**Background**
A rental firm lends robotics sets to schools by the term. It needs a small four-wheel robot car that finds obstacles with an ultrasonic sensor and steers round them. Units get hard use: learners lift them by any top edge, pull at leads and reconnect them wrongly. Floors are dry but full of fluff and hair.

**Goals**
- Carry 0.3 kg on top.
- Reach 0.5 m/s on a level floor, cross cables 5 mm high, and turn round in a lane 300 mm wide.
- Look at least 80° to each side while standing still.
- Run for 1.5 hours per charge, and be ready again within 24 hours. A weekend left on charge must do no harm.
- One switch stops all motion, even with a computer connected.
- Cells put in backwards, or a power or motor lead offered the wrong way round, must do no damage.
- Depot staff can exchange motors, boards and sensor with hand tools, without soldering on the car.
- Learners can bolt on their own parts with M3 screws.

**Constraints**
- 3,000 cars a year, at a built cost of no more than 100 euro without cells.
- Fits a storage tray of 260 x 190 x 210 mm, leads included.
- No more than 1.2 kg with cells.
- Supply: 7.2 V nominal from the firm's rechargeable AA cells (NiMH, 2,000 mAh), charged in the car from its 12 V adapters with 5.5 x 2.1 mm plugs.
- Takes the course's Uno-pattern controller (68.6 x 53.3 mm, standard holes and headers).
- Takes the course's solderless breadboard (82.5 x 54.5 x 8.5 mm, adhesive back). Parts are pressed into it with up to 15 N anywhere on its face, while the other hand holds the car.

---

**Turning round in a 300 mm lane**

The lane decides the steering. Steered front wheels on a 132 mm wheelbase at 30° of lock turn on a radius of 132 / tan 30° = 229 mm, and the lane allows 150. So all four wheels are driven, and the car turns on the spot by running its sides against each other. The farthest point from the middle is then a front corner of the nose, at 134 mm, which sweeps a circle of 269 mm.

Skidding round costs torque. With payload the car weighs 1.37 kg, so an evenly loaded wheel carries 3.36 N. At a friction of 0.9 the tyre can ask no more than 0.9 x 3.36 N x 0.0325 m = 0.098 N m. A cable of 5 mm asks 3.36 N x 17.3 mm = 0.058 N m.

I take the stock L-shaped 120:1 gearmotor, one per wheel. It is rated at 0.08 N m and gives about 0.15 with everything stalled on a sagging pack. A turn may pass the rating, but it lasts seconds. Free speed is 200 rpm, or 0.68 m/s on a 65 mm wheel. The plastic shaft is weakest where its flats begin, 15.5 mm inside the wheel's middle: 3.36 N x 15.5 mm, plus a skidding tyre's side pull of 3.0 N x 32.5 mm, is 150 N mm. Over a section modulus of about 10.4 mm³ that is 14 MPa, against some 60 at which acetal yields.

**A box that keeps fluff and fingers off the drives**

Two flat plates on posts would be the cheapest chassis, but they leave shafts, motor tags and wires open to hair and hands. A moulded tub would close them in, but a 20,000 euro mould adds almost 7 euro to each car in the first year. I fold a box from 1.5 mm aluminium sheet instead: two channel rails, two end plates, a floor and a lid, all cut by laser, with the bends made on one brake. The sheet parts come to about 370 g. In steel they would pass 1 kg and take the car to about 1.8 kg.

The box is 108 mm wide because the motors face each other across it, with 6 mm left between their tags. The tyres bring the car to 168 mm. The floor's underside is 13.5 mm up, and its screw heads leave 11 mm.

Every joint that service opens needs a real thread, and 1.5 mm of sheet holds only three turns of M3. Each rail therefore has eight clinch nuts and the lid two. The rails' nut holes start 1.9 mm from the bend and would distort if cut in the flat, so they are drilled after folding. The end plates are folded 1.5° open to slip over the rails, and their screws draw them shut.

**Where the cells, the breadboard and the head go**

The controller and a motor shield stand on the lid. The cells would fit inside the box between the motors, but every change of cells would then mean unscrewing the floor. They go on a deck above, in an open six-cell holder that peels off hook-and-loop pads.

The breadboard goes on a plate at the nose. That plate is slotted for M3 screws, and the slots leave 8 mm of metal across its width. Pressing 15 N on the middle of the board's front edge puts 15 N x 39.7 mm = 596 N mm on such a section, or 112 MPa at 2 mm thick. A front corner asks more. It lies 71 mm across from the far side's 4 mm strip, and the near strip only 60, so the near one can bear 15 N x 71 / 60 = 17.8 N and see 265 MPa, past the yield of about 190. At 3 mm that falls to 265 x (2/3)² = 118 MPa, so this plate alone is 3 mm.

The deck is 150 x 180 mm and stands on four 50 mm brass posts. It stays inside the tyres at the sides and rear, and behind the nose, so a wall meets those first. Lifted by one corner, it sees 13 N at 38 mm from a post. If only a 30 mm strip bears that, the stress beside the post's screw hole is 50 MPa. The deck has no bends, so it can be hard 6061-T6. Forty 3.2 mm holes take learners' own parts.

For looking sideways, three fixed rangers would need three mounts and three leads. One ranger on a stock servo does the job. The axis is vertical, so the 22 g head asks only for acceleration: at most 1.4e-5 kg m² x 105 rad/s² = 0.0015 N m, against a rated 0.1. The cans sweep a radius of 37 mm and stay 13 mm behind the deck's front edge. With its ears on the deck, the servo's body would reach into the shield's front sockets. Two 19 mm posts lift it, and 13.7 mm stays free for leads.

**Power that survives learners**

Six NiMH cells give 7.2 V. A common bipolar driver would lose about 2 V of that, so the shield carries MOSFET bridges, one for each side's two motors. The firmware holds the mean voltage to 6 V. A step-down converter feeds the servo and, through a diode, the controller and ranger. That diode and the controller's open VIN keep a USB lead from the drives, and the one switch cuts the cells from the motor, servo and logic rails. Its short lever ends 5 mm inside the rear tyres.

A FET keeps a reversed pack off the rails, but it guards neither such a pack on charge nor one cell turned round alone. So a plastic rib 1.2 mm thick is stuck beside each plus contact in the holder. The contact's head stands 0.6 mm off the wall, and a cell's plus cap stands 1.2 mm off its shoulder. The cap therefore meets the head with 0.6 mm left over the rib, while a flat end stops 0.6 mm short. Gripped over 18 mm with 0.3 mm of play, a cell can lean only 0.3 / 18 x 6 = 0.1 mm nearer.

Resettable fuses guard the pack and each motor. The motor, pack, switch and jack leads end in keyed plugs at the shield's edges. With the switch off, a 12 V adapter charges through a diode and 19 ohms at 0.26 A, falling to 0.16, which NiMH cells should bear for days.

Motor leads rise through two rubber-trimmed slots in the lid. The ranger's lead arches over the pan axis and drops through a deck slot to the breadboard. The pack's leads pass a trimmed slot at the rear.

**Building and mending**

Each rail is fitted with its nuts and two motors, then set on the floor, where two tongues in notches hold its place. The end plates follow, then the lid with its posts, the nose plate, the controller, the shield and the breadboard. The deck goes on with its servo, then the holder, the head, the wheels and the cells.

To lift the deck, pull the pack and servo plugs and the ranger lead's lower plug, peel off the holder and undo four screws. Motors are the slow job: deck, lid and end plates come off before a rail lifts out. I accept that for a closed box. Spare motors come with plugged leads.

**Against the brief**

- Tray: met. The car is 230 x 168 mm and about 184 mm high at the top of the ranger's lead.
- Mass: met, about 1.07 kg (sheet 370 g, gearmotors 136, wheels 144, cells 156, the rest about 265).
- Payload of 0.3 kg: met by the sums above when spread round the deck's edges, since the cells and head take its middle. All at one corner, it puts about 5 N on the nearest wheel, which can then ask 0.15 N m, the whole of the motor's peak. That leaves a turn nothing in hand, so a stronger gearmotor has to be chosen, or the firm asked where loads will sit. Lifting by an edge is worked out for the deck only; the nose plate's sum is still to be done, and posts and lid are to be tested. Lifted by the cell holder, the car hangs on pads made to peel, so the holder needs a catch.
- Pulled leads: not shown. No tie keeps a pull off the plugs and soldered joints; the leads need ties, then a pull test.
- Fluff and hair: not shown. The box covers gears and tags, but hair can wind onto the 1 mm of bare shaft between rail and hub. A guard there is to be worked out and tried.
- Lane: 269 mm if the car turns about its middle; to be tested on carpet.
- Speed: about 0.53 m/s with 0.25 A a motor and 5.6 V from nearly flat cells; to be tested.
- Cables of 5 mm: met, by clearance and torque.
- View: met, 90° to each side.
- Running time: 2 Ah at an estimated 1 A is 2 hours; to be tested.
- Charging within 24 hours: met. 2 Ah x 1.4 / 0.16 A is 17.5 hours at the slowest rate. A weekend's overcharge is to be tested with the firm's cells.
- Stop switch: met.
- Wrong connection: met for power and motor leads and, by the ribs' 0.6 mm, for cells turned round, one or all, driving or on charge; the ribs are to be tried with the firm's cells. Missed for the ranger's lead, as its plugs are not keyed. The ranger needs a keyed header, and its lead must end at a keyed socket of its own on the shield, beside the one that feeds the breadboard, as a header in the breadboard can come out with its plug and go back turned. That socket's place, and the lead's way to it past the front motors' wires, are to be worked out.
- Exchange without soldering on the car: met, slowly for motors.
- Controller: met. Spacers and headers sit on the Uno's own holes and rows.
- M3 parts: met, on the deck and in the nose's foremost slots; the breadboard covers the next four rows.
- Breadboard: met by the sum for a press on a front corner, where the plate sees 118 MPa; to be tested. About 11 N on its front edge tips the car, so it must be held, and its rear 21 mm lies under the deck.
- Cost: not costed. Sheet parts without dies or moulds and stock drives and wheels serve it, but parts and labour must be added up against the 100 euro before release.

Other weak spots: a jammed motor can overheat within minutes, because its 0.75 A fuse may not open at the stall current of 1.2 A. Each motor needs a fuse that opens at the 0.95 A left to each when all stall on a sagging pack, yet rides through a turn's few seconds at 0.6 A; its size is to be worked out, then tested on motors jammed at full and at low drive. A loaded turn draws about 2.5 A, close to the 2.6 A that the pack fuse holds, and warmth lowers that. A larger one has to be chosen that still protects leads and switch. Without wheel encoders the car will drift off a straight line. The end plates must be tried for any lasting bend as they are drawn shut.

**Open points**

The model that follows still lacks these, and all hold up its release:
- motor fuses that open at a stall
- keyed connections for the ranger's lead, at the ranger and on the shield
- a larger pack fuse
- ties for the leads and a catch for the holder
- a guard against hair on the wheel shafts
- a stronger gearmotor, or the firm's word that loads will not sit at one corner

design.py (build123d, millimetres) builds the pieces and their assembly, and ends with product, the parts list, where each made piece names the folder of its shop programs. Its other words: bodies: what moves as one, the first standing still; joins: how the copies of a body hold; joints: a tree, each at 0 in the pose drawn; rolls: how it runs on the floor; cables: drawn only; order: each copy with the way it comes from, and how far; show: about six seconds of the product at work; along: threaded on before the wire is fixed; carries: the load of its use; yearly: how many are made in a year; spec: the ratings, loads, sizes and flows of such a product; turn: leaves its place by turning; drives: what moves each axis; tools: tool points with their payload. Part 1 of 2:

FILE: design.py
"""Four-wheel robot car with a panning ultrasonic ranger. The nose points to -y; +x is the robot's left."""

import math
from collections import namedtuple

from build123d import *


# Sheet and screws
SHEET, BEND_R = 1.5, 1.5
M3, M3_CLEAR, CLINCH_HOLE, SPARE_HOLE = 3.0, 3.4, 4.2, 3.2
NUT_H, LOCKNUT_H = 2.4, 4
CLINCH_EDGE = 4.8  # from an M3 clinch nut's middle to the sheet's edge

# Running gear
WHEEL_D, WHEEL_W, WHEELBASE, TRACK = 65, 27, 132, 141
AXLE_Z = WHEEL_D / 2
SHAFT_D, SHAFT_FLATS = 5.4, 3.7  # TT gearmotor shaft
SHAFT_OUT, SHAFT_FLAT_L = 11, 8.5

# Box
BOX_W, BOX_L, RAIL_H = 108, 170, 35
BOX_H = RAIL_H + 2 * SHEET
LID_Z, FLOOR_Z = AXLE_Z + BOX_H / 2, AXLE_Z - BOX_H / 2
LID_L, SEAM, END_SLOPE = 128, 0.5, 10.5
END_DEPTH = (BOX_L - LID_L) / 2 - SEAM
END_SPLAY = 1.5  # degrees by which an end plate's flanges stand open until its screws draw them onto the rails
RAIL_L, RAIL_CHAMFER, RAIL_RELIEF, RAIL_ROUND = BOX_L - 2 * (SHEET + SEAM), 6, 0.8, 1
BOX_SCREW_X, LID_SCREW_Y, END_SCREW_Y = 47, 40, 68.5
FLANGE_W, FLANGE_L, SCALLOP_R = 14, 2 * (END_SCREW_Y + CLINCH_EDGE), 3.2
TONGUE_Y, TONGUE_W, TONGUE_LEAD_IN, TONGUE_PLAY = 54, 8, 0.8, 0.2  # the rails' tongues, in notches of the floor behind the wheels
TONGUE_GAP = TONGUE_W + 2 * SHEET  # in the lower flange, so that the tongue stays straight as it is folded
LID_SLOT_Y, LID_SLOT = 41, (45, 12)
TRIM_L, TRIM_SIDE, TRIM_WALL, TRIM_GRIP = 32, 3, 0.7, 0.1  # rubber edge trim in the wire slots
LID_SPARES = [(-35, -39), (-39.5, -20), (-14.5, -20), (30, 30), (21, 13), (-39.5, 34)]  # for other controllers
PANEL_R = 1
FLOOR_SPARES = 60  # for the optional inner cell holder
SHAFT_HOLE, PEG_D, PEG_HOLE, PEG_X, MOTOR_BOLTS = 8, 3.9, 4.4, 11, 17.5
ENCODER_X, ENCODER_BOLTS = 9, 19  # for optional encoders
PANEL_X, SWITCH_HOLE, JACK_HOLE, LUG_PITCH = 15, 6.4, 8.4, 4.7
SWITCH_SETBACK, SWITCH_BUSH, SWITCH_LEVER = 4, 8, 6  # a short lever, set back on a nut: its tip lies 5 inside the tyres

# Nose plate and breadboard
NOSE_W, NOSE_L, NOSE_T, NOSE_R = 64, 81, 3, 5
NOSE_ROWS, NOSE_PITCH, NOSE_SLOT, NOSE_BRIDGE = 6, 14.4, (56, 3.4), 2.6
NOSE_SCREW_X, NOSE_SCREW_Y = 26, -55
NOSE_Y = NOSE_SCREW_Y - NOSE_PITCH * (NOSE_ROWS - 1) / 2
PITCH = 2.54
BREADBOARD, BREADBOARD_Y, BREADBOARD_TAPE = (82.5, 54.5, 8.5), -96.3, 0.5
BREADBOARD_SEAM_Y, BREADBOARD_SEAM = 17.8, 0.3
BREADBOARD_Z = LID_Z + NOSE_T + BREADBOARD_TAPE
BREADBOARD_TOP = BREADBOARD_Z + BREADBOARD[2]

# Deck
POST_X, POST_Y, POST_H, POST_AF = 40, 60, 50, 4.7
DECK_W, DECK_L, DECK_R = 150, 180, 20
DECK_Z = LID_Z + POST_H
DECK_TOP = DECK_Z + SHEET
ROW_PITCH, SIDE_ROW_X, END_ROW_Y = 8.3, 63, 79.5
SLANT_START, SLANT_ANGLE, SLANT_PITCH, SLANT_HOLES = (65, 59), 30, 8.2, 7
DECK_SLOT_W, SIDE_SLOT_L, SIDE_SLOT_X, SIDE_SLOT_Y = 6.5, 55, 47, -11.5
REAR_SLOT, REAR_SLOT_Y, DECK_HOLE_D, DECK_HOLE_Y = (42, 9), 57, 7, 30  # the slot passes the pack's plug
SERVO_WINDOW, WINDOW_R = (21, 42), 0.8  # a standard servo swings into it, lead first

# Standard servo
SERVO_Y, SERVO_W, SERVO_L, SERVO_SHAFT = -29.5, 20, 40, 10
SERVO_BELOW, SERVO_ABOVE, EAR_T, EAR_L, EAR_HOLES = 26.5, 9.5, 2.5, 55, (10, 48.5)
SERVO_R, EAR_HOLE = 2.5, 4.1
SERVO_SLEEVE, SERVO_LEAD_Z = (6.4, 2, 3.4), 2.2  # the lead's short rubber grommet
EYELET_BORE, EYELET_D, EYELET_FLANGE, EYELET_T = 3.1, 4, 6, 0.3
SERVO_POST_H, SERVO_POST_AF = 19, 6.35
POST_THREAD = 7  # at each end of a standoff
SERVO_Z, PAN_Y = DECK_TOP + SERVO_POST_H, SERVO_Y - SERVO_SHAFT
SERVO_BOSS_H, SPLINE_D, SPLINE_H, SPLINE_TEETH = 13, 6, 3.5, 24
HORN_D, HORN_T, HORN_H, HORN_BOLTS, HORN_HOLE = 21, 2.5, 4.5, 16, 2.1
HORN_Z = SERVO_Z + SERVO_BOSS_H + 0.5

# Head
BRACKET_W, BRACKET_H, BRACKET_FOOT, BRACKET_T, BRACKET_R, BRACKET_CORNER = 54, 26, 22, 1, 1, 1
BRACKET_Z = HORN_Z + HORN_H
BRACKET_HOLE, BRACKET_ACCESS = 2.4, 7
PAD, PAD_Z = (46, 20, 2.5), 152.5
RANGER, RANGER_Z, RANGER_CHIP_H = (46, 21.3, 1.6), 152, 1.4
RANGER_Y = PAN_Y - BRACKET_FOOT / 2 - 2 * PAD[2] - RANGER_CHIP_H - RANGER[2]
CAN_D, CAN_H, CAN_MOUTH, CAN_DEPTH, CAN_PITCH, CAN_DROP = 16, 12, 12.6, 7, 26, 0.6
PIN, STRIP_H, PLUG_H = 0.64, 2.5, 14

# Cell holder
CELLS, CELL_PITCH, CELL_D, CELL_L = 6, 15.2, 14.3, 50.3
CELL_BAY, CELL_LIP = 14.6, 2.9  # IEC 60086 size AA
HOLDER, HOLDER_WALL, CELL_Z, RIVET_H = (94, 57, 15), 1.3, 8.3, 0.6
HOLDER_HEEL_Y, HOLDER_LEAN = 57, 6.5  # its rear edge lies on the deck, against the rear deck screws; the pads lift its front
HOLDER_PAD, HOLDER_PAD_Y = (70, 20, 2.2), 20  # self-adhesive hook and loop
CELL_RIB, CELL_RIB_X = (2, 9, 1.2), 4.2  # beside each plus rivet and proud of it, so that a cell's flat end can't reach it
RIVET_R, SPRING_FOOT, SPRING_WIRE = 2.8, 5, 0.7
FUSE_L, FUSE_BODY, FUSE_TAB = 24, (12, 5.3, 1), (4, 0.2)  # strap fuse
FUSE_TAPE, FUSE_TAPE_RISE = (29, 11, 0.2), 2.6

# L-shaped TT gearmotor
GEARBOX_T, GEARBOX_H, GEARBOX_NOSE, MOTOR_X = 14, 22.4, 11.5, 21.5
MOTOR_D, MOTOR_FLATS, MOTOR_SEAT, MOTOR_END, MOTOR_TAGS = 20, 15, 30, 46, 10

# Uno board and shield: the Arduino Uno's outline, holes and header rows, in its own coordinates
BOARD_T, BOARD_SPACER_H, UNO_Y, UNO_W = 1.6, 10, 36.5, 53.34
UNO_OUTLINE = [(0, 0), (66.04, 0), (66.04, 2.54), (68.58, 5.08), (68.58, 37.85), (66.04, 40.39), (66.04, 51.82), (64.52, UNO_W), (0, UNO_W)]
UNO_HOLES = [(13.97, 2.54), (15.24, 50.8), (66.04, 7.62), (66.04, 35.56)]
UNO_ROWS_8, UNO_ROW_6, SOCKET_H = [(36.83, 2.54), (54.61, 50.8), (32.77, 50.8)], (57.15, 2.54), 8.5
UNO_Z = LID_Z + BOARD_SPACER_H
SHIELD_Z = UNO_Z + BOARD_T + SOCKET_H + STRIP_H
PIN_HOLE, PIN_TAIL = 1.0, 3.4
UNO_USB, UNO_BARREL, UNO_CHIP, UNO_CRYSTAL, UNO_CAPACITORS = (1.7, 38.1), (4.5, 7.6), (46.4, 16.5), (19, 26), [(17.8, 10), (24.8, 10)]

# Keyed side-entry connectors: a socket is margin wider than its row of pins and reaches front and back from it; a plug's nose goes in and its grip stays out
Series = namedtuple("Series", "pitch margin height front back nose_margin nose_h nose_l grip_l core")
XH = Series(2.5, 4.9, 6.1, 9.2, 2.3, 3.2, 4.1, 5.2, 2.5, 1.5)  # JST XH
PH = Series(2, 5.9, 5.5, 4.4, 3.2, 2.6, 3.4, 4.8, 2.1, 1.5)  # JST PH, surface-mounted
MICRO_FIT = Series(3, 6.65, 5.3, 8.9, 1, 2.9, 3.3, 6.3, 7.7, 1.9)  # Molex Micro-Fit 3.0
SERVO_J = Series(PITCH, 4.9, 4.6, 9.2, 2, 2.6, 2.5, 7, 7, 1.5)  # Futaba J servo plug
FIT_PEG_D, FIT_PEG_Y = 3, 4.32  # the Micro-Fit socket's board lock
REAR_SOCKET_X, FRONT_SOCKET_X = 9.4, 59.2

# The shield's sockets, with their mouths at its edges and their nets by pole
# Every motor has its red core on the first pole. The left motors face the other way, so their sockets are crossed: plus on M1 to M4 drives each wheel forward.
Socket = namedtuple("Socket", "piece series x y turn nets")
SOCKETS = {
    "front left": Socket("Drive", XH, FRONT_SOCKET_X, 30, 90, ("LEFT_B", "M4")),
    "rear left": Socket("Drive", XH, REAR_SOCKET_X, 26.4, -90, ("LEFT_B", "M1")),
    "front right": Socket("Drive", XH, FRONT_SOCKET_X, 21, 90, ("M3", "RIGHT_B")),
    "rear right": Socket("Drive", XH, REAR_SOCKET_X, 17.6, -90, ("M2", "RIGHT_B")),
    "sensor": Socket("Sensor", XH, FRONT_SOCKET_X, 11, 90, ("PING", "+5V", "GND")),
    "servo": Socket("Pan", SERVO_J, REAR_SOCKET_X, 48, -90, ("PULSE", "VSERVO", "GND")),
    "pack": Socket("Pack", MICRO_FIT, 17.3, UNO_W - MICRO_FIT.front, 180, ("GND", "PACK")),
    "switch": Socket("Panel", MICRO_FIT, 18.5, MICRO_FIT.front, 0, ("CHARGE", "PACK", "RUN")),
    "jack": Socket("Charge", PH, 5.4, 7.5, -90, ("JACK", "GND")),
}

# TT wheel: rim and tyre, along the axle from the wheel's middle
SEAT_R, BAND_R, BAND_Z, PARTING_Z = 26.5, 27.1, 10.8, 6.5
LIP_R, LIP_DEPTH, BARREL_R = 24.7, 1.3, 23.7
SPOKES, SPOKE_TIP_W, SPOKE_ROOT_R, SPOKE_WALL, SPOKE_DRAFT = 5, 5.8, 11, 1.6, 6
STAR_TOP, STAR_EDGE, CUP_R, CUP_FLOOR, CUP_WALL = 12.6, 10.4, 7.6, 5.5, 1.8
HUB_R, HUB_CAP, HUB_CORE_R, HUB_LEAD_IN, HUB_MOUTH = 4.4, 9, 1.75, 3, 0.3
HUB_PLAY, HUB_GRIP, RIB_R, RIB_PITCH, RIB_RAMP = 0.1, 0.1, 0.4, 2.2, 1  # the socket's play, and the grip of its crush ribs
LIP_ROUND, STAR_ROUND, SPOKE_ROUND, CUP_ROUND, ROOT_ROUND = 0.7, 4.5, 1.5, 1.2, 0.8
HUB_END = BOX_W / 2 - SHEET + SHAFT_OUT - SHAFT_FLAT_L - TRACK / 2
DRAFT = math.tan(math.radians(1))
TREAD_BLOCKS, TREAD_DEPTH, TREAD_GROOVE, TREAD_STAGGER, CROWN, SHOULDER = 30, 0.9, 1.1, 4, 0.4, 1.2
TREAD_ROWS, BLOCK_ROUND = [(2, 2.9), (6, 2.9), (10.3, 3.6)], 0.7  # each row's middle and width
CARCASS, BEAD_GRIP = 1.8, 0.6

UP = (Align.CENTER, Align.CENTER, Align.MIN)
DOWN = (Align.CENTER, Align.CENTER, Align.MAX)
SIDES = (1, -1)
UNO = Pos(-UNO_W / 2, UNO_Y, 0) * Rot(0, 0, -90)


def corners(x, y):
    return [(sx * x, sy * y) for sx in SIDES for sy in SIDES]


def row(ways, pitch=PITCH):
    return [(k - (ways - 1) / 2) * pitch for k in range(ways)]


def on_uno(x, y):
    return (y - UNO_W / 2, UNO_Y - x)


BOARD_SCREWS = [on_uno(*hole) for hole in UNO_HOLES]
NOSE_SCREWS = [(side * NOSE_SCREW_X, NOSE_SCREW_Y) for side in SIDES]
STANDOFFS = BOARD_SCREWS + corners(POST_X, POST_Y)
RAIL_NUTS = [side * along for along in (LID_SCREW_Y, END_SCREW_Y) for side in SIDES]
RAIL_NUT_Z, SCALLOP_Z = BOX_W / 2 - BOX_SCREW_X, BOX_W / 2 - POST_X
RAIL_EAR = RAIL_H / 2 - BEND_R - SHEET - RAIL_RELIEF
END_SCREW_Z = BOX_L / 2 - END_SCREW_Y
SERVO_POSTS = [(side * EAR_HOLES[0] / 2, SERVO_Y + side * EAR_HOLES[1] / 2) for side in SIDES]


def folded(plane, points, thickness, radius):
    """The section of a bent sheet whose outer faces run through the points, turning left."""
    with BuildSketch(plane) as section:
        with BuildLine():
            FilletPolyline(*points, radius=radius + thickness)
            offset(amount=thickness, side=Side.LEFT)
        make_face()
    return section.sketch


def turned(points):
    """A half section to be revolved about z: points (radius, z), or (radius, z, corner radius)."""
    with BuildSketch(Plane.XZ) as section:
        Polygon(*[point[:2] for point in points], align=None)
        for r, z, corner in (point for point in points if len(point) == 3):
            fillet(section.vertices().sort_by_distance((r, z, 0))[0], corner)
    return section.sketch


def flatted(d, flats, z=0):
    """A round with two flats."""
    with BuildSketch(Plane.XY.offset(z)) as section:
        Circle(d / 2)
        Rectangle(flats, d, mode=Mode.INTERSECT)
    return section.sketch


# ---------------------------------------------------------------- chassis

def rail_web():
    """The web's outline, with the ears that reach into the end plates."""
    with BuildSketch() as web:
        Rectangle(RAIL_L, 2 * RAIL_EAR)
        chamfer(web.vertices(), RAIL_CHAMFER)
    return web.sketch


def rail_tongues():
    """Two tongues run on from the web's lower edge, at +y, and end just short of the floor's underside."""
    with BuildSketch() as tongues:
        with Locations(*[(x, RAIL_EAR) for x in row(2, 2 * TONGUE_Y)]):
            Rectangle(TONGUE_W, BOX_H / 2 - TONGUE_PLAY - RAIL_EAR, align=(Align.CENTER, Align.MIN))
        chamfer(tongues.vertices().group_by(Axis.Y)[-1], TONGUE_LEAD_IN)
    return tongues.sketch


def rail_holes():
    """The web's holes (x, y, d) for the two gearmotors."""
    holes = [(0, 0, SHAFT_HOLE), (-PEG_X, 0, PEG_HOLE), *[(0, y, M3_CLEAR) for y in row(2, MOTOR_BOLTS)], *[(ENCODER_X, y, SPARE_HOLE) for y in row(2, ENCODER_BOLTS)]]
    return [(end * (WHEELBASE / 2 + x), y, d) for end in SIDES for x, y, d in holes]


def make_side_rail():
    half = RAIL_H / 2
    with BuildPart() as rail:
        extrude(folded(Plane.YZ, [(-half, FLANGE_W), (-half, 0), (half, 0), (half, FLANGE_W)], SHEET, BEND_R), FLANGE_L / 2, both=True)
        # The lower flange is parted at each tongue
        with Locations((0, RAIL_EAR)), GridLocations(2 * TONGUE_Y, 0, 2, 1):
            Box(TONGUE_GAP, half, FLANGE_W, align=(Align.CENTER, Align.MIN, Align.MIN), mode=Mode.SUBTRACT)
        fillet(rail.edges().filter_by(Axis.Y).group_by(Axis.Z)[-1], RAIL_ROUND)
        extrude(rail_web(), SHEET)
        extrude(rail_tongues(), SHEET)
        for x, y, d in rail_holes():
            with Locations((x, y, SHEET)):
                Hole(d / 2, SHEET)
        with BuildSketch(Plane.XZ):
            with Locations(*[(x, RAIL_NUT_Z) for x in RAIL_NUTS]):
                Circle(CLINCH_HOLE / 2)
        extrude(amount=half, both=True, mode=Mode.SUBTRACT)
        # Scallops in the upper flange take the screw heads under the deck posts, which locate the lid
        with BuildSketch(Plane.XZ):
            with Locations((0, SCALLOP_Z)), GridLocations(2 * POST_Y, 0, 2, 1):
                Circle(SCALLOP_R)
        extrude(amount=half, mode=Mode.SUBTRACT)
    return rail.part


PANEL_HOLES = [(PANEL_X, SWITCH_HOLE), (-PANEL_X, JACK_HOLE)]


def end_plate(holes):
    half = BOX_H / 2
    side = [(half - END_SLOPE, 0), (half, END_SLOPE), (half, END_DEPTH)]
    with BuildPart() as plate:
        extrude(folded(Plane.YZ, [(-y, z) for y, z in side[::-1]] + side, SHEET, BEND_R), BOX_W / 2, both=True)
        with BuildSketch(Plane.XZ):
            with Locations(*[(s * BOX_SCREW_X, END_SCREW_Z) for s in SIDES]):
                Circle(M3_CLEAR / 2)
        extrude(amount=half, both=True, mode=Mode.SUBTRACT)
        for x, d in holes:
            with Locations((x, 0, SHEET)):
                Hole(d / 2, SHEET)
    return plate.part


def make_front_plate():
    return end_plate([])


def make_rear_plate():
    return end_plate(PANEL_HOLES)


def make_floor():
    with BuildPart() as floor:
        with BuildSketch():
            RectangleRounded(BOX_W, LID_L, PANEL_R)
            # Notches for the rails' tongues
            with GridLocations(BOX_W, 2 * TONGUE_Y, 2, 2):
                Rectangle(2 * (SHEET + TONGUE_PLAY), TONGUE_W + 2 * TONGUE_PLAY, mode=Mode.SUBTRACT)
        extrude(amount=SHEET)
        with Locations((0, 0, SHEET)):
            with GridLocations(2 * BOX_SCREW_X, 2 * LID_SCREW_Y, 2, 2):
                Hole(M3_CLEAR / 2)
            with GridLocations(0, FLOOR_SPARES, 1, 2):
                Hole(SPARE_HOLE / 2)
    return floor.part


def make_lid():
    with BuildPart() as lid:
        with BuildSketch():
            RectangleRounded(BOX_W, LID_L, PANEL_R)
        extrude(amount=SHEET)
        with BuildSketch():
            with GridLocations(0, 2 * LID_SLOT_Y, 1, 2):
                SlotOverall(*LID_SLOT)
            with Locations(*LID_SPARES):
                Circle(SPARE_HOLE / 2)
            with Locations(*STANDOFFS, *corners(BOX_SCREW_X, LID_SCREW_Y)):
                Circle(M3_CLEAR / 2)
            with Locations(*NOSE_SCREWS):
                Circle(CLINCH_HOLE / 2)
        extrude(amount=SHEET, mode=Mode.SUBTRACT)
    return lid.part


def make_nose_plate():
    length, width = NOSE_SLOT
    with BuildPart() as nose:
        with BuildSketch():
            RectangleRounded(NOSE_W, NOSE_L, NOSE_R)
            with GridLocations(0, NOSE_PITCH, 1, NOSE_ROWS - 2):
                SlotOverall(length, width, mode=Mode.SUBTRACT)
            with GridLocations((length + NOSE_BRIDGE) / 2, NOSE_PITCH * (NOSE_ROWS - 1), 2, 2):
                SlotOverall((length - NOSE_BRIDGE) / 2, width, mode=Mode.SUBTRACT)
        extrude(amount=NOSE_T)
    return nose.part


def make_deck():
    slant = [Vector(SLANT_START) + Vector(-k * SLANT_PITCH, 0).rotate(Axis.Z, -SLANT_ANGLE) for k in range(SLANT_HOLES)]
    spares = [place for p in slant for place in corners(p.X, p.Y)]
    spares += [(side * SIDE_ROW_X, y) for side in SIDES for y in row(3, ROW_PITCH)]
    spares += [(x, side * END_ROW_Y) for side in SIDES for x in row(3, ROW_PITCH)]
    with BuildPart() as deck:
        with BuildSketch():
            RectangleRounded(DECK_W, DECK_L, DECK_R)
        extrude(amount=SHEET)
        with BuildSketch():
            with Locations(*spares):
                Circle(SPARE_HOLE / 2)
            with Locations(*corners(POST_X, POST_Y)):
                Circle(M3_CLEAR / 2)
            with Locations((0, SIDE_SLOT_Y)), GridLocations(2 * SIDE_SLOT_X, 0, 2, 1):
                SlotOverall(SIDE_SLOT_L, DECK_SLOT_W, rotation=90)
            with Locations((0, REAR_SLOT_Y)):
                SlotOverall(*REAR_SLOT)
            with Locations((0, DECK_HOLE_Y)):
                Circle(DECK_HOLE_D / 2)
            with Locations((0, SERVO_Y)):
                RectangleRounded(*SERVO_WINDOW, WINDOW_R)
                with GridLocations(*EAR_HOLES, 2, 2):
                    Circle(M3_CLEAR / 2)
        extrude(amount=SHEET, mode=Mode.SUBTRACT)
    return deck.part


def bracket_holes():
    with BuildSketch() as holes:
        Circle(BRACKET_ACCESS / 2)
        with GridLocations(HORN_BOLTS, 0, 2, 1):
            Circle(BRACKET_HOLE / 2)
    return holes.sketch


def make_sensor_bracket():
    half = BRACKET_FOOT / 2
    with BuildPart() as bracket:
        extrude(folded(Plane.YZ, [(-half, BRACKET_H), (-half, 0), (half, 0)], BRACKET_T, BRACKET_R), BRACKET_W / 2, both=True)
        fillet(bracket.edges().filter_by(Axis.Y).group_by(Axis.Z)[-1] + bracket.edges().filter_by(Axis.Z).group_by(Axis.Y)[-1], BRACKET_CORNER)
        extrude(bracket_holes(), BRACKET_T, mode=Mode.SUBTRACT)
    return bracket.part


# ---------------------------------------------------------------- bought: wheel

SPOKE_ROOT = Vector(SPOKE_ROOT_R, 0).rotate(Axis.Z, 180 / SPOKES)


def spoke_half(r):
    """Half a spoke's width at the parting, r from the axle."""
    return SPOKE_ROOT.Y + (SPOKE_TIP_W / 2 - SPOKE_ROOT.Y) * (r - SPOKE_ROOT.X) / (BARREL_R - SPOKE_ROOT.X)


def spoke_top(r):
    """The spokes' faces lie on a shallow cone."""
    return STAR_TOP + (STAR_EDGE - STAR_TOP) * (r - CUP_R) / (BARREL_R - CUP_R)


def make_rim():
    face, hub_foot = WHEEL_W / 2, CUP_FLOOR - CUP_WALL
    step, cup_r = face - LIP_DEPTH, CUP_R + CUP_WALL
    with BuildPart() as spokes:
        reach, inner, outer = SEAT_R + 4, HUB_R + 1, SEAT_R - 1
        spoke = [Vector(reach, -spoke_half(reach)), Vector(reach, spoke_half(reach)), SPOKE_ROOT]
        with BuildSketch(Plane.XY.offset(PARTING_Z)) as star:
            Polygon(*[p.rotate(Axis.Z, k * 360 / SPOKES) for k in range(SPOKES) for p in spoke], align=None)
            fillet(star.vertices().sort_by_distance((0, 0, 0))[:SPOKES], STAR_ROUND)
        extrude(amount=face - PARTING_Z, taper=SPOKE_DRAFT)
        revolve(turned([(inner, PARTING_Z), (outer, PARTING_Z), (outer, spoke_top(outer)), (inner, spoke_top(inner))]), Axis.Z, mode=Mode.INTERSECT)
        crest = spokes.faces().sort_by(Axis.Z)[-1].outer_wire().edges()
        fillet([e for e in crest if math.hypot((e @ 0.5).X, (e @ 0.5).Y) < BARREL_R], SPOKE_ROUND)
    # Each spoke is cored out from behind
    with BuildPart() as hollow:
        ends = (cup_r + 0.3, BARREL_R - 1)
        with BuildSketch(Plane.XY.offset(PARTING_Z)) as pocket:
            Polygon(*[(r, side * (spoke_half(r) - SPOKE_WALL)) for side in (-1, 1) for r in ends[::-side]], align=None)
            fillet(pocket.vertices(), 1.1)
        extrude(amount=STAR_TOP - PARTING_Z - SPOKE_WALL, taper=SPOKE_DRAFT / 2)
        split(bisect_by=Plane((CUP_R, 0, STAR_TOP - SPOKE_WALL - 0.2), z_dir=(STAR_TOP - STAR_EDGE, 0, BARREL_R - CUP_R)), keep=Keep.BOTTOM)
        fillet(hollow.faces().sort_by(Axis.Z)[-1].edges(), 0.7)
    with BuildPart() as rim:
        # Barrel, with a raised band between the tyre's beads
        lean = lambda z: abs(z - PARTING_Z) * DRAFT
        seat = SEAT_R + (face - BAND_Z) * DRAFT
        revolve(turned([(SEAT_R, face, LIP_ROUND), (LIP_R, face, LIP_ROUND), (LIP_R - 0.1, step), (BARREL_R + lean(step), step - 0.6), (BARREL_R, PARTING_Z),
                        (BARREL_R + 2 * lean(-face), -face), (SEAT_R, -face, LIP_ROUND), (seat, -BAND_Z), (BAND_R - lean(-BAND_Z) / 1.5, -BAND_Z),
                        (BAND_R, PARTING_Z), (BAND_R - lean(BAND_Z), BAND_Z), (seat, BAND_Z)]), Axis.Z)
        add(spokes.part)
        with PolarLocations(0, SPOKES):
            add(hollow.part, mode=Mode.SUBTRACT)
        # Cup and hub
        revolve(turned([(0, HUB_END), (HUB_R - 0.1, HUB_END, 0.4), (HUB_R + 0.25, hub_foot, CUP_ROUND), (cup_r - 0.2, hub_foot, CUP_WALL),
                        (cup_r, PARTING_Z), (CUP_R, HUB_CAP + 1), (0, HUB_CAP + 1)]), Axis.Z)
        revolve(turned([(HUB_R + 0.1, CUP_FLOOR, ROOT_ROUND), (CUP_R - 0.3, CUP_FLOOR, CUP_ROUND), (CUP_R, STAR_TOP - 0.6, SPOKE_ROUND), (CUP_R + 2, face),
                        (0, face), (0, HUB_CAP), (HUB_R - 0.1, HUB_CAP, CUP_ROUND)]), Axis.Z, mode=Mode.SUBTRACT)
        # Socket for the TT gearmotor's shaft: a drafted mouth, then a straight seat, cored on up to the cap
        socket = HUB_END + SHAFT_FLAT_L + 0.5
        extrude(flatted(SHAFT_D + HUB_PLAY, SHAFT_FLATS + HUB_PLAY, HUB_END), socket - HUB_END, mode=Mode.SUBTRACT)
        extrude(flatted(SHAFT_D + HUB_MOUTH, SHAFT_FLATS + HUB_MOUTH, HUB_END), HUB_LEAD_IN, taper=3, mode=Mode.SUBTRACT)
        with Locations((0, 0, socket)):
            Cone(HUB_CORE_R, HUB_CORE_R - (HUB_CAP - socket) * DRAFT, HUB_CAP - CUP_WALL - socket, align=UP, mode=Mode.SUBTRACT)
        # Four crush ribs bite on the shaft's flats
        ramp = HUB_END + HUB_LEAD_IN
        rib = revolve(turned([(0, ramp - RIB_RAMP), (RIB_R, ramp), (RIB_R, socket), (0, socket)]), Axis.Z, mode=Mode.PRIVATE)
        with GridLocations(SHAFT_FLATS - HUB_GRIP + 2 * RIB_R, RIB_PITCH, 2, 2):
            add(rib)
    return rim.part


def tyre_room():
    """The hollow between the beads."""
    inner = WHEEL_D / 2 - TREAD_DEPTH - CARCASS
    with BuildPart() as room:
        Cylinder(inner - CROWN / 2, 2 * BAND_Z)
        fillet(room.edges().filter_by(GeomType.CIRCLE), 1)
    return room.part


def make_tyre():
    face, outer = WHEEL_W / 2, WHEEL_D / 2
    base, bead, shoulder = outer - TREAD_DEPTH, SEAT_R - BEAD_GRIP, face - SHOULDER
    with BuildPart() as blocks:
        for side in SIDES:
            with BuildSketch(Plane.YZ.offset(base - CROWN - 0.5).rotated((0, 0, side * TREAD_STAGGER / 2))):
                for middle, width in TREAD_ROWS:
                    with Locations((0, side * middle)):
                        RectangleRounded(math.pi * WHEEL_D / TREAD_BLOCKS - TREAD_GROOVE, width, BLOCK_ROUND)
            extrude(amount=3)
        with BuildSketch(Plane.XZ):
            with BuildLine():
                ThreePointArc((outer - CROWN, -shoulder), (outer, 0), (outer - CROWN, shoulder))
                Polyline((outer - CROWN, shoulder), (bead, shoulder), (bead, -shoulder), (outer - CROWN, -shoulder))
            make_face()
        revolve(axis=Axis.Z, revolution_arc=360, mode=Mode.INTERSECT)
    with BuildPart() as tyre:
        with BuildSketch(Plane.XZ):
            with BuildLine():
                ThreePointArc((base - CROWN, -shoulder), (base, 0), (base - CROWN, shoulder))
                for side in SIDES:
                    ThreePointArc((base - CROWN, side * shoulder), (base - CROWN - 0.4, side * (face - 0.35)), (base - CROWN - SHOULDER, side * face))
                    Polyline((base - CROWN - SHOULDER, side * face), (bead, side * (face - 0.5)), (bead, 0))
            make_face()
        revolve(axis=Axis.Z)
        add(tyre_room(), mode=Mode.SUBTRACT)
        with PolarLocations(0, TREAD_BLOCKS, start_angle=180 / TREAD_BLOCKS):
            add(blocks.part)
    return tyre.part


# ---------------------------------------------------------------- motor shield

def socket_place(socket):
    """The middle of a socket's pins on the shield, with its mouth toward -y."""
    return Pos(socket.x, socket.y) * Rot(0, 0, socket.turn)


def socket_legs(socket):
    """What of a socket goes through the board: (x, y, the hole's diameter)."""
    pins = [(x, 0, PIN_HOLE) for x in row(len(socket.nets), socket.series.pitch)]
    return {PH: [], MICRO_FIT: pins + [(0, -FIT_PEG_Y, FIT_PEG_D)]}.get(socket.series, pins)


def shield_holes():
    """Holes (x, y, d) for the stacking headers and the sockets."""
    strips = [(8, *at) for at in UNO_ROWS_8] + [(6, *UNO_ROW_6)]
    legs = [((socket_place(socket) * Pos(x, y)).position, d) for socket in SOCKETS.values() for x, y, d in socket_legs(socket)]
    return [(x + step, y, PIN_HOLE) for ways, x, y in strips for step in row(ways)] + [(at.X, at.Y, d) for at, d in legs]


def uno_board(holes):
    with BuildPart() as board:
        with BuildSketch():
            Polygon(*UNO_OUTLINE, align=None)
            for d in {hole[2] for hole in holes}:
                with Locations(*[hole[:2] for hole in holes if hole[2] == d]):
                    Circle(d / 2, mode=Mode.SUBTRACT)
        extrude(amount=BOARD_T)
    return board.part


def make_motor_shield():
    return uno_board(shield_holes())


# ---------------------------------------------------------------- bought: drives

def make_gearmotor_case():
    back = MOTOR_X + MOTOR_FLATS / 2 + 1.5
    with BuildPart() as case:
        with BuildSketch():
            with Locations(((back - GEARBOX_NOSE) / 2, 0)):
                RectangleRounded(back + GEARBOX_NOSE, GEARBOX_H, 4)
        extrude(amount=-GEARBOX_T)
        # Motor housing, with the lug for the retainer
        with Locations((MOTOR_X, 0, 0)):
            add(extrude(flatted(GEARBOX_H - 0.2, MOTOR_FLATS + 2.8, -GEARBOX_T), GEARBOX_T - MOTOR_SEAT, mode=Mode.PRIVATE))
            add(extrude(flatted(MOTOR_D, MOTOR_FLATS, -MOTOR_SEAT), 9, mode=Mode.PRIVATE), mode=Mode.SUBTRACT)
        with Locations((back + 2, 0, -GEARBOX_T - 3.5)):
            Box(6, 5, 5)
        with Locations((back + 2.5, 0, -GEARBOX_T - 1)):
            Hole(1, 5)
        # Bearing bosses and locating peg
        with Locations((0, 0, 1.2)):
            Cylinder(3.6, GEARBOX_T + 5, align=DOWN)
        with Locations((PEG_X, 0, 0)):
            Cylinder(PEG_D / 2, SHEET, align=UP)
        Cylinder(SHAFT_D / 2 + 0.04, 3 * GEARBOX_T, mode=Mode.SUBTRACT)
        with GridLocations(0, MOTOR_BOLTS, 1, 2):
            Hole(SPARE_HOLE / 2, GEARBOX_T)
    return case.part


def make_gearmotor_can():
    with BuildPart() as can:
        extrude(flatted(MOTOR_D, MOTOR_FLATS, 9 - MOTOR_SEAT), MOTOR_SEAT - 9 - MOTOR_END)
        fillet(can.edges().group_by(Axis.Z)[0], 0.8)
        with Locations((0, 0, -MOTOR_END)):
            Cylinder(3, 1.6, align=DOWN)
            with GridLocations(MOTOR_TAGS, 0, 2, 1):
                Box(2, 0.4, 3.5, align=DOWN)
    return can.part


def make_motor_capacitor():
    """Ceramic disc whose leads rise to the undersides of the motor's tags at y = 0."""
    with BuildPart() as capacitor:
        with Locations((0, -7.5)):
            Cylinder(2.3, 2)
        fillet(capacitor.edges().filter_by(GeomType.CIRCLE), 0.7)
        with BuildSketch():
            for side in SIDES:
                with BuildLine():
                    FilletPolyline((side * 1, -7.5), (side * MOTOR_TAGS / 2, -3), (side * MOTOR_TAGS / 2, 0), radius=1.5)
                trace(line_width=0.5)
        extrude(amount=0.25, both=True)
    return capacitor.part


def make_gearmotor_shaft():
    with BuildPart() as shaft:
        with Locations((0, 0, SHAFT_OUT)):
            Cylinder(SHAFT_D / 2, 2 * GEARBOX_T + SHAFT_OUT, align=DOWN)
        chamfer(shaft.edges().filter_by(GeomType.CIRCLE), 0.4)
        for z in (SHAFT_OUT - SHAFT_FLAT_L, -2 * GEARBOX_T):
            with Locations((0, 0, z)), GridLocations(SHAFT_FLATS + 2, 0, 2, 1):
                Box(2, SHAFT_D, SHAFT_FLAT_L, align=UP, mode=Mode.SUBTRACT)
    return shaft.part


def make_servo_case():
    middle = (0, SERVO_SHAFT)
    with BuildPart() as case:
        with BuildSketch(Plane.XY.offset(-SERVO_BELOW)):
            with Locations(middle):
                RectangleRounded(SERVO_W, SERVO_L, SERVO_R)
        extrude(amount=SERVO_BELOW + SERVO_ABOVE)
        chamfer(case.edges().group_by(Axis.Z)[-1], 1.2)
        # Seams of the gear cover and the bottom cap
        for z in (-2.5, 4 - SERVO_BELOW):
            with BuildSketch(Plane.XY.offset(z)):
                with Locations(middle):
                    Rectangle(SERVO_W + 1, SERVO_L + 1)
                    RectangleRounded(SERVO_W - 0.5, SERVO_L - 0.5, SERVO_R - 0.25, mode=Mode.SUBTRACT)
            extrude(amount=0.3, mode=Mode.SUBTRACT)
        # Ears with open holes, and their gussets
        with BuildSketch():
            with Locations(middle):
                RectangleRounded(SERVO_W - 1.5, EAR_L, 1.5)
                with GridLocations(*EAR_HOLES, 2, 2):
                    Circle(EAR_HOLE / 2, mode=Mode.SUBTRACT)
                with GridLocations(EAR_HOLES[0], EAR_L, 2, 2):
                    Rectangle(1.6, 5, mode=Mode.SUBTRACT)
        extrude(amount=EAR_T)
        with BuildSketch(Plane.YZ):
            with Locations((SERVO_SHAFT, EAR_T)):
                Trapezoid(EAR_L - 1, 2.2, 18, align=(Align.CENTER, Align.MIN))
        extrude(amount=0.7, both=True)
        # Gear hump and bearing boss
        with BuildSketch(Plane.XY.offset(SERVO_ABOVE)):
            Circle(8.5)
            with Locations((0, 12)):
                RectangleRounded(13, 24, 3)
        extrude(amount=2)
        Cylinder(6.5, SERVO_BOSS_H, align=UP)
        with Locations((0, 0, SERVO_BOSS_H)):
            Hole(SPLINE_D / 2 + 0.04, 8)
        # Case screws and the lead's grommet
        with Locations((*middle, -SERVO_BELOW)), GridLocations(SERVO_W - 5, SERVO_L - 5, 2, 2):
            Cylinder(1.8, 1.5, align=UP, mode=Mode.SUBTRACT)
        with BuildSketch(Plane.XZ.offset(SERVO_L / 2 - SERVO_SHAFT)):
            with Locations((0, SERVO_LEAD_Z - SERVO_BELOW)):
                RectangleRounded(SERVO_SLEEVE[0], SERVO_SLEEVE[2], 0.8)
                SlotOverall(4.6, 1.6, mode=Mode.SUBTRACT)
        extrude(amount=SERVO_SLEEVE[1])
    return case.part


def make_servo_eyelet():
    """Stands on the post, inside the ear, and takes the nut's load off the plastic."""
    with BuildPart() as eyelet:
        Cylinder(EYELET_D / 2, EAR_T, align=UP)
        with Locations((0, 0, EAR_T)):
            Cylinder(EYELET_FLANGE / 2, EYELET_T, align=UP)
        Hole(EYELET_BORE / 2)
    return eyelet.part


def spline(z):
    """The 24-tooth servo spline."""
    with BuildSketch(Plane.XY.offset(z)) as teeth:
        Polygon(*[Vector(SPLINE_D / 2 - 0.3 * (k % 2), 0).rotate(Axis.Z, k * 180 / SPLINE_TEETH) for k in range(2 * SPLINE_TEETH)], align=None)
    return teeth.sketch


def make_servo_output():
    with BuildPart() as output:
        Cylinder(SPLINE_D / 2, 7.9, align=DOWN)
        extrude(spline(0), SPLINE_H)
        with Locations((0, 0, SPLINE_H)):
            Hole(1.25, 7.5)
    return output.part


def make_servo_horn():
    with BuildPart() as horn:
        Cylinder(4.5, HORN_H, align=UP)
        with Locations((0, 0, HORN_H)):
            Cylinder(HORN_D / 2, HORN_T, align=DOWN)
            Hole(1.35)
            with PolarLocations(HORN_BOLTS / 2, 4):
                Hole(HORN_HOLE / 2)
        extrude(spline(0), SERVO_Z + SERVO_BOSS_H + SPLINE_H - HORN_Z, mode=Mode.SUBTRACT)
    return horn.part


# ---------------------------------------------------------------- bought: electrics

def make_ranger_board():
    with BuildPart() as board:
        Box(*RANGER, align=DOWN)
        with Locations(*[(side * (RANGER[0] / 2 - 3.2), side * (RANGER[1] / 2 - 3)) for side in SIDES]):
            Hole(1.5)
    return board.part


def make_ranger_can():
    with BuildPart() as can:
        Cylinder(CAN_D / 2, CAN_H, align=UP)
        with Locations((0, 0, CAN_H)):
            Hole(CAN_MOUTH / 2, CAN_DEPTH)
        fillet(can.edges().group_by(Axis.Z)[-1], 0.6)
    return can.part


def make_ranger_element():
    """The dark liner of a can, with the cone on its piezo disc."""
    # The fine gauze across the mouth is left open
    r = CAN_MOUTH / 2
    with BuildPart() as element:
        revolve(turned([(0, 0), (r, 0), (r, CAN_DEPTH - 0.5), (r - 0.3, CAN_DEPTH - 0.5), (r - 0.3, 1.5), (1.2, 1.5), (3.6, 3.6), (3.3, 3.8), (0, 2)]), Axis.Z)
    return element.part


def make_ranger_header():
    """Right-angle header: its pins rise past the board's edge."""
    with BuildPart() as header:
        Box(3 * PITCH, PITCH, STRIP_H, align=UP)
        with GridLocations(PITCH, 0, 3, 1):
            Box(PIN, PIN, STRIP_H + 6, align=UP)
            Box(PIN, PIN, 2, align=DOWN)
            with Locations((0, (PITCH - PIN) / 4, -2)):
                Box(PIN, (PITCH + PIN) / 2, PIN, align=UP)
    return header.part


def block(length, width, height, edge=0):
    with BuildPart() as body:
        Box(length, width, height, align=UP)
        if edge:
            fillet(body.edges().filter_by(Axis.Z), edge)
    return body.part


def pin_strip(ways, tail=3):
    with BuildPart() as strip:
        Box(ways * PITCH, PITCH - 0.04, STRIP_H, align=UP)
        with Locations((0, 0, -tail)), GridLocations(PITCH, 0, ways, 1):
            Box(PIN, PIN, tail + STRIP_H + 6, align=UP)
    return strip.part


def socket_strip(ways):
    with BuildPart() as strip:
        Box(ways * PITCH, PITCH, SOCKET_H, align=UP)
        with Locations((0, 0, SOCKET_H)), GridLocations(PITCH, 0, ways, 1):
            Box(PIN - 0.02, PIN - 0.02, 7, align=DOWN, mode=Mode.SUBTRACT)
    return strip.part


def make_lead_plug():
    """Crimp housing for three 2.54 pins."""
    with BuildPart() as housing:
        Box(3 * PITCH - 0.04, PITCH - 0.04, PLUG_H, align=UP)
        with GridLocations(PITCH, 0, 3, 1):
            Box(PIN - 0.02, PIN - 0.02, 6.3, align=UP, mode=Mode.SUBTRACT)
            with Locations((0, 0, PLUG_H)):
                Box(1.8, 1.8, 3, align=DOWN, mode=Mode.SUBTRACT)
            with Locations((0, -PITCH / 2, PLUG_H / 2)):
                Box(1.4, 0.8, 3, mode=Mode.SUBTRACT)
    return housing.part


def mouth(series):
    """The middle of a socket's mouth, facing out."""
    return Plane.XZ.offset(series.front).shift_origin((0, -series.front, series.height / 2))


def plug_nose(socket, tight=0):
    """A plug's section at the mouth: two cut corners key it."""
    series = socket.series
    with BuildSketch(mouth(series)) as nose:
        section = Rectangle((len(socket.nets) - 1) * series.pitch + series.nose_margin - tight, series.nose_h - tight)
        chamfer(section.vertices().group_by(Axis.Y)[0], series.nose_h / 4)
    return nose.sketch


def keyed_socket(socket):
    series = socket.series
    with BuildPart() as shroud:
        with Locations((0, (series.back - series.front) / 2)):
            Box((len(socket.nets) - 1) * series.pitch + series.margin, series.front + series.back, series.height, align=UP)
        extrude(plug_nose(socket, 0.02), series.nose_l, dir=(0, 1, 0), mode=Mode.SUBTRACT)
        chamfer(shroud.faces().sort_by(Axis.Y)[0].inner_wires()[0].edges(), 0.3)
        for x, y, hole in socket_legs(socket):
            with Locations((x, y)):
                Cylinder(hole / 2 - 0.1, PIN_TAIL, align=DOWN)
    return shroud.part


def keyed_plug(socket):
    """As it sits in its socket; its latch is left undrawn"""
    series, ways = socket.series, len(socket.nets)
    with BuildPart() as housing:
        extrude(plug_nose(socket), series.nose_l, dir=(0, 1, 0))
        with BuildSketch(mouth(series)):
            RectangleRounded((ways - 1) * series.pitch + series.nose_margin + 1, series.nose_h + 1.6, 0.4)
            with GridLocations(series.pitch, 0, ways, 1):
                Circle(series.core / 2, mode=Mode.SUBTRACT)
        extrude(amount=series.grip_l)
    return housing.part


def make_controller_board():
    return uno_board([(*hole, SPARE_HOLE) for hole in UNO_HOLES])


def make_controller_chip():
    """ATmega328P in its 28-pin socket."""
    return block(35, 10, 7)


def make_controller_crystal():
    return block(11, 4.6, 3.5, 2.2)


def make_controller_capacitor():
    with BuildPart() as capacitor:
        Cylinder(3.15, 5.5, align=UP)
    return capacitor.part


def make_ranger_chip():
    return block(8.7, 6, RANGER_CHIP_H)


def make_usb_socket():
    with BuildPart() as socket:
        Box(16, 12, 10.6, align=UP)
        with BuildSketch(Plane.YZ.offset(-8)):
            with Locations((0, 5.5)):
                Rectangle(8.5, 7.8)
                Rectangle(5.6, 3.2, mode=Mode.SUBTRACT)
        extrude(amount=9, mode=Mode.SUBTRACT)
    return socket.part


def make_barrel_socket():
    with BuildPart() as socket:
        Box(12.6, 9, 10.6, align=UP)
        with BuildSketch(Plane.YZ.offset(-6.3)):
            with Locations((0, 6.3)):
                Circle(3.15)
                Circle(1, mode=Mode.SUBTRACT)
        extrude(amount=9, mode=Mode.SUBTRACT)
    return socket.part


def make_breadboard():
    length, width, height = BREADBOARD
    lugs_x, lugs_y = row(2, 52), row(3, 22.5)
    with BuildPart() as board:
        Box(length, width, height, align=UP)
        fillet(board.edges().filter_by(Axis.Z), 0.5)
        with Locations((0, 0, height)):
            Box(length, 2.6, 2, align=DOWN, mode=Mode.SUBTRACT)
        # Seams between the middle strip and the two rail strips
        with BuildSketch(Plane.XZ.offset(-BREADBOARD_SEAM / 2)):
            Rectangle(length, height, align=(Align.CENTER, Align.MIN))
            Rectangle(length - 2 * BREADBOARD_SEAM, height - BREADBOARD_SEAM, align=(Align.CENTER, Align.MIN), mode=Mode.SUBTRACT)
        groove = extrude(amount=BREADBOARD_SEAM, mode=Mode.PRIVATE)
        with GridLocations(0, 2 * BREADBOARD_SEAM_Y, 1, 2):
            add(groove, mode=Mode.SUBTRACT)
        # Joining lugs on the front and left, their slots on the rear and right
        with Locations(*[(x, -width / 2) for x in lugs_x], *[(length / 2, y) for y in lugs_y]):
            add(block(3, 3, height - 2.2, 0.6))
        with Locations(*[(x, width / 2) for x in lugs_x], *[(-length / 2, y) for y in lugs_y]):
            Box(3.1, 3.1, height - 2.2, align=UP, mode=Mode.SUBTRACT)
        # 300 points in the strips and 100 in the rails
        with GridLocations(0, 7 * PITCH, 1, 2), GridLocations(PITCH, PITCH, 30, 5) as strips:
            points = strips.locations
        with GridLocations(6 * PITCH, 18 * PITCH, 5, 2), GridLocations(PITCH, PITCH, 5, 2) as rails:
            points += rails.locations
        socket = Solid.make_box(1, 1, 6.5, Plane((-0.5, -0.5, height - 6.5)))
        add([socket.moved(point) for point in points], mode=Mode.SUBTRACT)
    return board.part


def make_breadboard_backing():
    return block(BREADBOARD[0] - 1, BREADBOARD[1] - 1, BREADBOARD_TAPE)


def make_holder_shell():
    width, length, height = HOLDER
    room = length - 2 * HOLDER_WALL
    with BuildPart() as shell:
        Box(width, length, height, align=UP)
        fillet(shell.edges().filter_by(Axis.Y).group_by(Axis.Z)[-1], 6)
        chamfer(shell.edges().filter_by(Axis.Y).group_by(Axis.Z)[0], 1)
        with BuildSketch(Plane.XZ):
            with Locations((0, CELL_Z)), GridLocations(CELL_PITCH, 0, CELLS, 1):
                Circle(CELL_BAY / 2)
            with Locations((0, CELL_Z + CELL_LIP)):
                Rectangle((CELLS - 1) * CELL_PITCH + CELL_D - 0.8, height, align=(Align.CENTER, Align.MIN))
        extrude(amount=room / 2, both=True, mode=Mode.SUBTRACT)
        # The dividers keep their lips only in the middle, where they clip the cells
        with Locations((0, 0, CELL_Z - 3)), GridLocations(0, room * 2 / 3, 1, 2):
            Box((CELLS - 1) * CELL_PITCH, room / 3, height, align=UP, mode=Mode.SUBTRACT)
        # Rivet holes in the end walls, and the window of the end link
        for x, side in RIVETS:
            with Locations((x, side * length / 2, CELL_Z)):
                Cylinder(1.5, 2 * HOLDER_WALL, rotation=(90, 0, 0), mode=Mode.SUBTRACT)
        with Locations((CELL_X[-1] - 6, -length / 2, CELL_Z)):
            Box(4, 2, 6, mode=Mode.SUBTRACT)
    return shell.part


CELL_X = row(CELLS, CELL_PITCH)
CELL_WAYS = [(x, 1 - 2 * (k % 2)) for k, x in enumerate(CELL_X)]  # place, and the way its plus points
RIVETS = CELL_WAYS + [(CELL_X[-1], 1)]


def make_holder_rivet():
    with BuildPart() as rivet:
        revolve(turned([(1, -RIVET_H), (RIVET_R, -RIVET_H), (RIVET_R, 0), (1.5, 0), (1.5, HOLDER_WALL), (2.2, HOLDER_WALL), (2.2, HOLDER_WALL + 0.6), (1, HOLDER_WALL + 0.6)]), Axis.Z)
        fillet(rivet.edges().group_by(Axis.Z)[-1], 0.4)
    return rivet.part


def make_holder_spring():
    """Conical contact spring on its foot ring, as fitted, drawn 0.2 into its cell."""
    rise = HOLDER[1] - 2 * HOLDER_WALL - RIVET_H - CELL_L + 0.2 - 2 * SPRING_WIRE + 0.25
    with BuildPart() as spring:
        revolve(turned([(RIVET_R, 0), (SPRING_FOOT, 0), (SPRING_FOOT, SPRING_WIRE + 0.1), (RIVET_R, SPRING_WIRE + 0.1)]), Axis.Z)
        with BuildLine() as coil:
            Helix(rise / 3, rise, SPRING_FOOT - 0.7, (0, 0, 1.5 * SPRING_WIRE - 0.25), cone_angle=-38)
        with BuildSketch(Plane(coil.line @ 0, z_dir=coil.line % 0)):
            Circle(SPRING_WIRE / 2)
        sweep(is_frenet=True)
    return spring.part


def make_holder_link():
    """Joins one cell's spring to the next cell's rivet."""
    return block(CELL_PITCH - SPRING_FOOT - RIVET_R + 0.04, 2, 0.4)

def make_holder_loop_pad():
    """As it lies on the hook pad, its pile squeezed toward the rear by the leaning holder."""
    length, width, hooks = HOLDER_PAD
    pile = lambda y: (HOLDER_HEEL_Y - HOLDER_PAD_Y - y) * math.tan(math.radians(HOLDER_LEAN)) - hooks
    with BuildPart() as pad:
        with BuildSketch(Plane.YZ):
            Polygon((-width / 2, 0), (width / 2, 0), (width / 2, pile(width / 2)), (-width / 2, pile(-width / 2)), align=None)
        extrude(amount=length / 2, both=True)
    return pad.part


def make_cell():
    with BuildPart() as cell:
        Cylinder(CELL_D / 2, CELL_L - 1.2, align=UP)
        fillet(cell.edges().filter_by(GeomType.CIRCLE), 0.5)
        Cylinder(2.55, CELL_L, align=UP)
    return cell.part


def make_pack_fuse():
    """Resettable strap fuse: its body lies on the holder's wall and one tab on the plus rivet; the other takes the red lead."""
    with BuildPart() as fuse:
        Box(FUSE_L, *FUSE_TAB, align=UP)
        with Locations((0, 0, -RIVET_H)):
            Box(*FUSE_BODY, align=UP)
    return fuse.part


def make_fuse_tape():
    """Pressed down over the plus rivet, the fuse and the lead's joint; open at the end where the lead leaves."""
    length, width, thickness = FUSE_TAPE
    with BuildPart() as tape:
        Box(length, width, thickness, align=UP)
        with Locations((length / 2, 0)):
            Box(length - 1, width - 4, FUSE_TAPE_RISE + thickness, align=(Align.MAX, Align.CENTER, Align.MIN))
            Box(length - 1 - thickness, width - 4 - 2 * thickness, FUSE_TAPE_RISE, align=(Align.MAX, Align.CENTER, Align.MIN), mode=Mode.SUBTRACT)
    return tape.part


def make_edge_trim():
    """U-section that grips a sheet which lies toward +y from its edge at y = 0."""
    with BuildPart() as trim:
        with BuildSketch(Plane.YZ):
            with Locations((TRIM_SIDE / 2 - TRIM_WALL, 0)):
                RectangleRounded(TRIM_SIDE, TRIM_SIDE, TRIM_WALL)
            Rectangle(TRIM_SIDE, SHEET - TRIM_GRIP, align=(Align.MIN, Align.CENTER), mode=Mode.SUBTRACT)
        extrude(amount=TRIM_L / 2, both=True)
    return trim.part


def make_switch():
    """Miniature toggle, with its bush rising from z = 0."""
    with BuildPart() as switch:
        Box(13, 8, 10, align=DOWN)
        Cylinder(3, SWITCH_BUSH, align=UP)
        with Locations((0, 0, -10)), GridLocations(LUG_PITCH, 0, 3, 1):
            Box(0.8, 2, 4, align=DOWN)
        with Locations(Location((0, 0, SWITCH_BUSH), (0, 7, 0))):
            add(revolve(turned([(0, -2), (1.1, -2), (1.45, SWITCH_LEVER - 1.5), (1, SWITCH_LEVER - 0.4), (0, SWITCH_LEVER)]), Axis.Z, mode=Mode.PRIVATE))
    return switch.part


def make_jack():
    with BuildPart() as jack:
        revolve(turned([(0, -13), (3.25, -13), (3.25, -8), (4, -8), (4, 0), (5, 0), (5, 2), (2.85, 2), (2.85, -7), (1, -7), (1, 1), (0, 1)]), Axis.Z)
    return jack.part


# ---------------------------------------------------------------- bought: fasteners

def pan_screw(d, length, head, height):
    with BuildPart() as screw:
        with BuildSketch(Plane.XZ):
            with BuildLine():
                Polyline((0, height), (0, -length), (0.38 * d, -length), (d / 2, 0.12 * d - length), (d / 2, 0), (head / 2, 0), (head / 2, 0.45 * height))
                ThreePointArc((head / 2, 0.45 * height), (0.42 * head, 0.8 * height), (0.28 * head, height))
                Line((0.28 * head, height), (0, height))
            make_face()
        revolve(axis=Axis.Z)
        with BuildSketch(Plane.XY.offset(height)):
            with PolarLocations(0, 2, angular_range=180):
                Rectangle(0.53 * head, 0.25 * d)
        extrude(amount=-0.6 * height, mode=Mode.SUBTRACT)
    return screw.part


def nut(d, flats, height):
    with BuildPart() as hexagon:
        with BuildSketch():
            RegularPolygon(flats / 2, 6, major_radius=False)
            Circle(d / 2, mode=Mode.SUBTRACT)
        extrude(amount=height)
        revolve(turned([(0, 0), (flats / 2, 0), (0.6 * flats, 0.06 * flats), (0.6 * flats, height - 0.06 * flats), (flats / 2, height), (0, height)]), Axis.Z, mode=Mode.INTERSECT)
    return hexagon.part


def make_locknut():
    with BuildPart() as locknut:
        add(nut(M3, 5.5, NUT_H))
        revolve(turned([(M3 / 2, NUT_H), (2.6, NUT_H), (2.6, LOCKNUT_H, 0.6), (M3 / 2, LOCKNUT_H)]), Axis.Z)
    return locknut.part


def make_clinch_nut():
    with BuildPart() as clinch:
        revolve(turned([(M3 / 2, -0.9), (CLINCH_HOLE / 2, -0.9), (CLINCH_HOLE / 2, 0), (3.15, 0), (3.15, 1.5), (M3 / 2, 1.5)]), Axis.Z)
    return clinch.part


def hex_post(height, flats):
    """M3 standoff, tapped from both ends; a short one is tapped through."""
    with BuildPart() as post:
        with BuildSketch():
            RegularPolygon(flats / 2, 6, major_radius=False)
        extrude(amount=height)
        with Locations((0, 0, height), Rot(180, 0, 0)):
            Hole(M3 / 2, POST_THREAD)
    return post.part


def thread(male, start, end, d=M3, pitch=0.5):
    return {"male": male, "d": d, "pitch": pitch, "from": [0, 0, start], "to": [0, 0, end]}


def post_threads(height):
    return [thread(False, height, height - POST_THREAD), thread(False, 0, POST_THREAD)] if height > 2 * POST_THREAD else [thread(False, height, 0)]


# ---------------------------------------------------------------- places

FLIP = Rot(180, 0, 0)
WHEELS = [("front left", 1, -1, 10), ("rear left", 1, 1, 55), ("front right", -1, -1, 30), ("rear right", -1, 1, 0)]  # side, end, turn of the spokes
RAILS = [Plane((side * BOX_W / 2, 0, AXLE_Z), (0, side, 0), (-side, 0, 0)).location for side in SIDES]
IN_FLANGES = [Pos(x, side * (RAIL_H / 2 - SHEET), RAIL_NUT_Z) * Rot(90 * side, 0, 0) for side in SIDES for x in RAIL_NUTS]
MOTORS = [Plane((side * (BOX_W / 2 - SHEET), end * WHEELBASE / 2, AXLE_Z), (0, -end, 0), (side, 0, 0)).location for _, side, end, _ in WHEELS]
HUBS = [Plane((side * TRACK / 2, end * WHEELBASE / 2, AXLE_Z), (0, 1, 0), (side, 0, 0)).location * Rot(0, 0, turn) for _, side, end, turn in WHEELS]
ENDS = [Plane((0, end * BOX_L / 2, AXLE_Z), (1, 0, 0), (0, -end, 0)).location for end in (-1, 1)]
RANGER_FACE = Plane((0, RANGER_Y, RANGER_Z), (1, 0, 0), (0, -1, 0)).location
RANGER_HEADER = Vector(0, RANGER_Y - PITCH / 2, RANGER_Z + RANGER[1] / 2 - 0.2)
ON_UNO = Pos(0, 0, UNO_Z + BOARD_T) * UNO
UNDER_SHIELD = Pos(0, 0, SHIELD_Z) * UNO
ON_SHIELD = Pos(0, 0, SHIELD_Z + BOARD_T) * UNO
UNDER_HOLDER = Pos(0, HOLDER_HEEL_Y, DECK_TOP) * Rot(-HOLDER_LEAN, 0, 0) * Pos(0, -HOLDER[1] / 2, 0)
ON_HOLDER = UNDER_HOLDER * Pos(0, 0, CELL_Z)
ON_FUSE = ON_HOLDER * Pos(CELL_X[0] + FUSE_L / 2 - RIVET_R, HOLDER[1] / 2 + RIVET_H, 0) * Rot(-90, 0, 0)
ON_SOCKET = {name: ON_SHIELD * socket_place(socket) for name, socket in SOCKETS.items()}
# The slots' edges that wires meet: place, the side on which the sheet lies, top face
WIRE_EDGES = [(end * LID_SLOT_Y + side * LID_SLOT[1] / 2, side, LID_Z) for end in (-1, 1) for side in SIDES] + [(REAR_SLOT_Y + REAR_SLOT[1] / 2, 1, DECK_TOP)]


def tie_point(column, line):
    """A breadboard hole, counted in pitches from the board's middle."""
    return Vector(column * PITCH, BREADBOARD_Y + line * PITCH, BREADBOARD_TOP)


def along_cell(x, way, y):
    """On a cell's axis, y from the holder's middle toward way, with z pointing that way."""
    return ON_HOLDER * Pos(x, way * y, 0) * Rot(-90 * way, 0, 0)


BREADBOARD_PLUG = tie_point(-13.5, 2.5)

if __name__ == "__main__":
    screw6, screw10, screw20 = (pan_screw(M3, length, 5.6, 2.4) for length in (6, 10, 20))
    m3_nut, locknut, clinch_nut, rail, trim = nut(M3, 5.5, NUT_H), make_locknut(), make_clinch_nut(), make_side_rail(), make_edge_trim()
    motor_case, motor_can, motor_shaft = make_gearmotor_case(), make_gearmotor_can(), make_gearmotor_shaft()
    rim, tyre, cell, rivet, spring = make_rim(), make_tyre(), make_cell(), make_holder_rivet(), make_holder_spring()
    deck_post, spacer = hex_post(POST_H, POST_AF), hex_post(BOARD_SPACER_H, POST_AF)
    servo_post, eyelet, m2_screw, m2_nut = hex_post(SERVO_POST_H, SERVO_POST_AF), make_servo_eyelet(), pan_screw(2, 6, 4, 1.6), nut(2, 4, 1.6)
    socket8, strip8, lead_plug = socket_strip(8), pin_strip(8), make_lead_plug()
    drive_socket, drive_plug = keyed_socket(SOCKETS["front left"]), keyed_plug(SOCKETS["front left"])
    can, element, chip, capacitor = make_ranger_can(), make_ranger_element(), make_ranger_chip(), make_controller_capacitor()
    link, cell_rib, suppressor, switch_nut = make_holder_link(), block(*CELL_RIB), make_motor_capacitor(), nut(6, 8, 1.6)
    bay = HOLDER[1] / 2 - HOLDER_WALL
    box_screws = corners(BOX_SCREW_X, LID_SCREW_Y), corners(BOX_SCREW_X, END_SCREW_Y)

    assembly = Compound(children=[
        Pos(0, 0, FLOOR_Z) * make_floor(),  # Floor-1
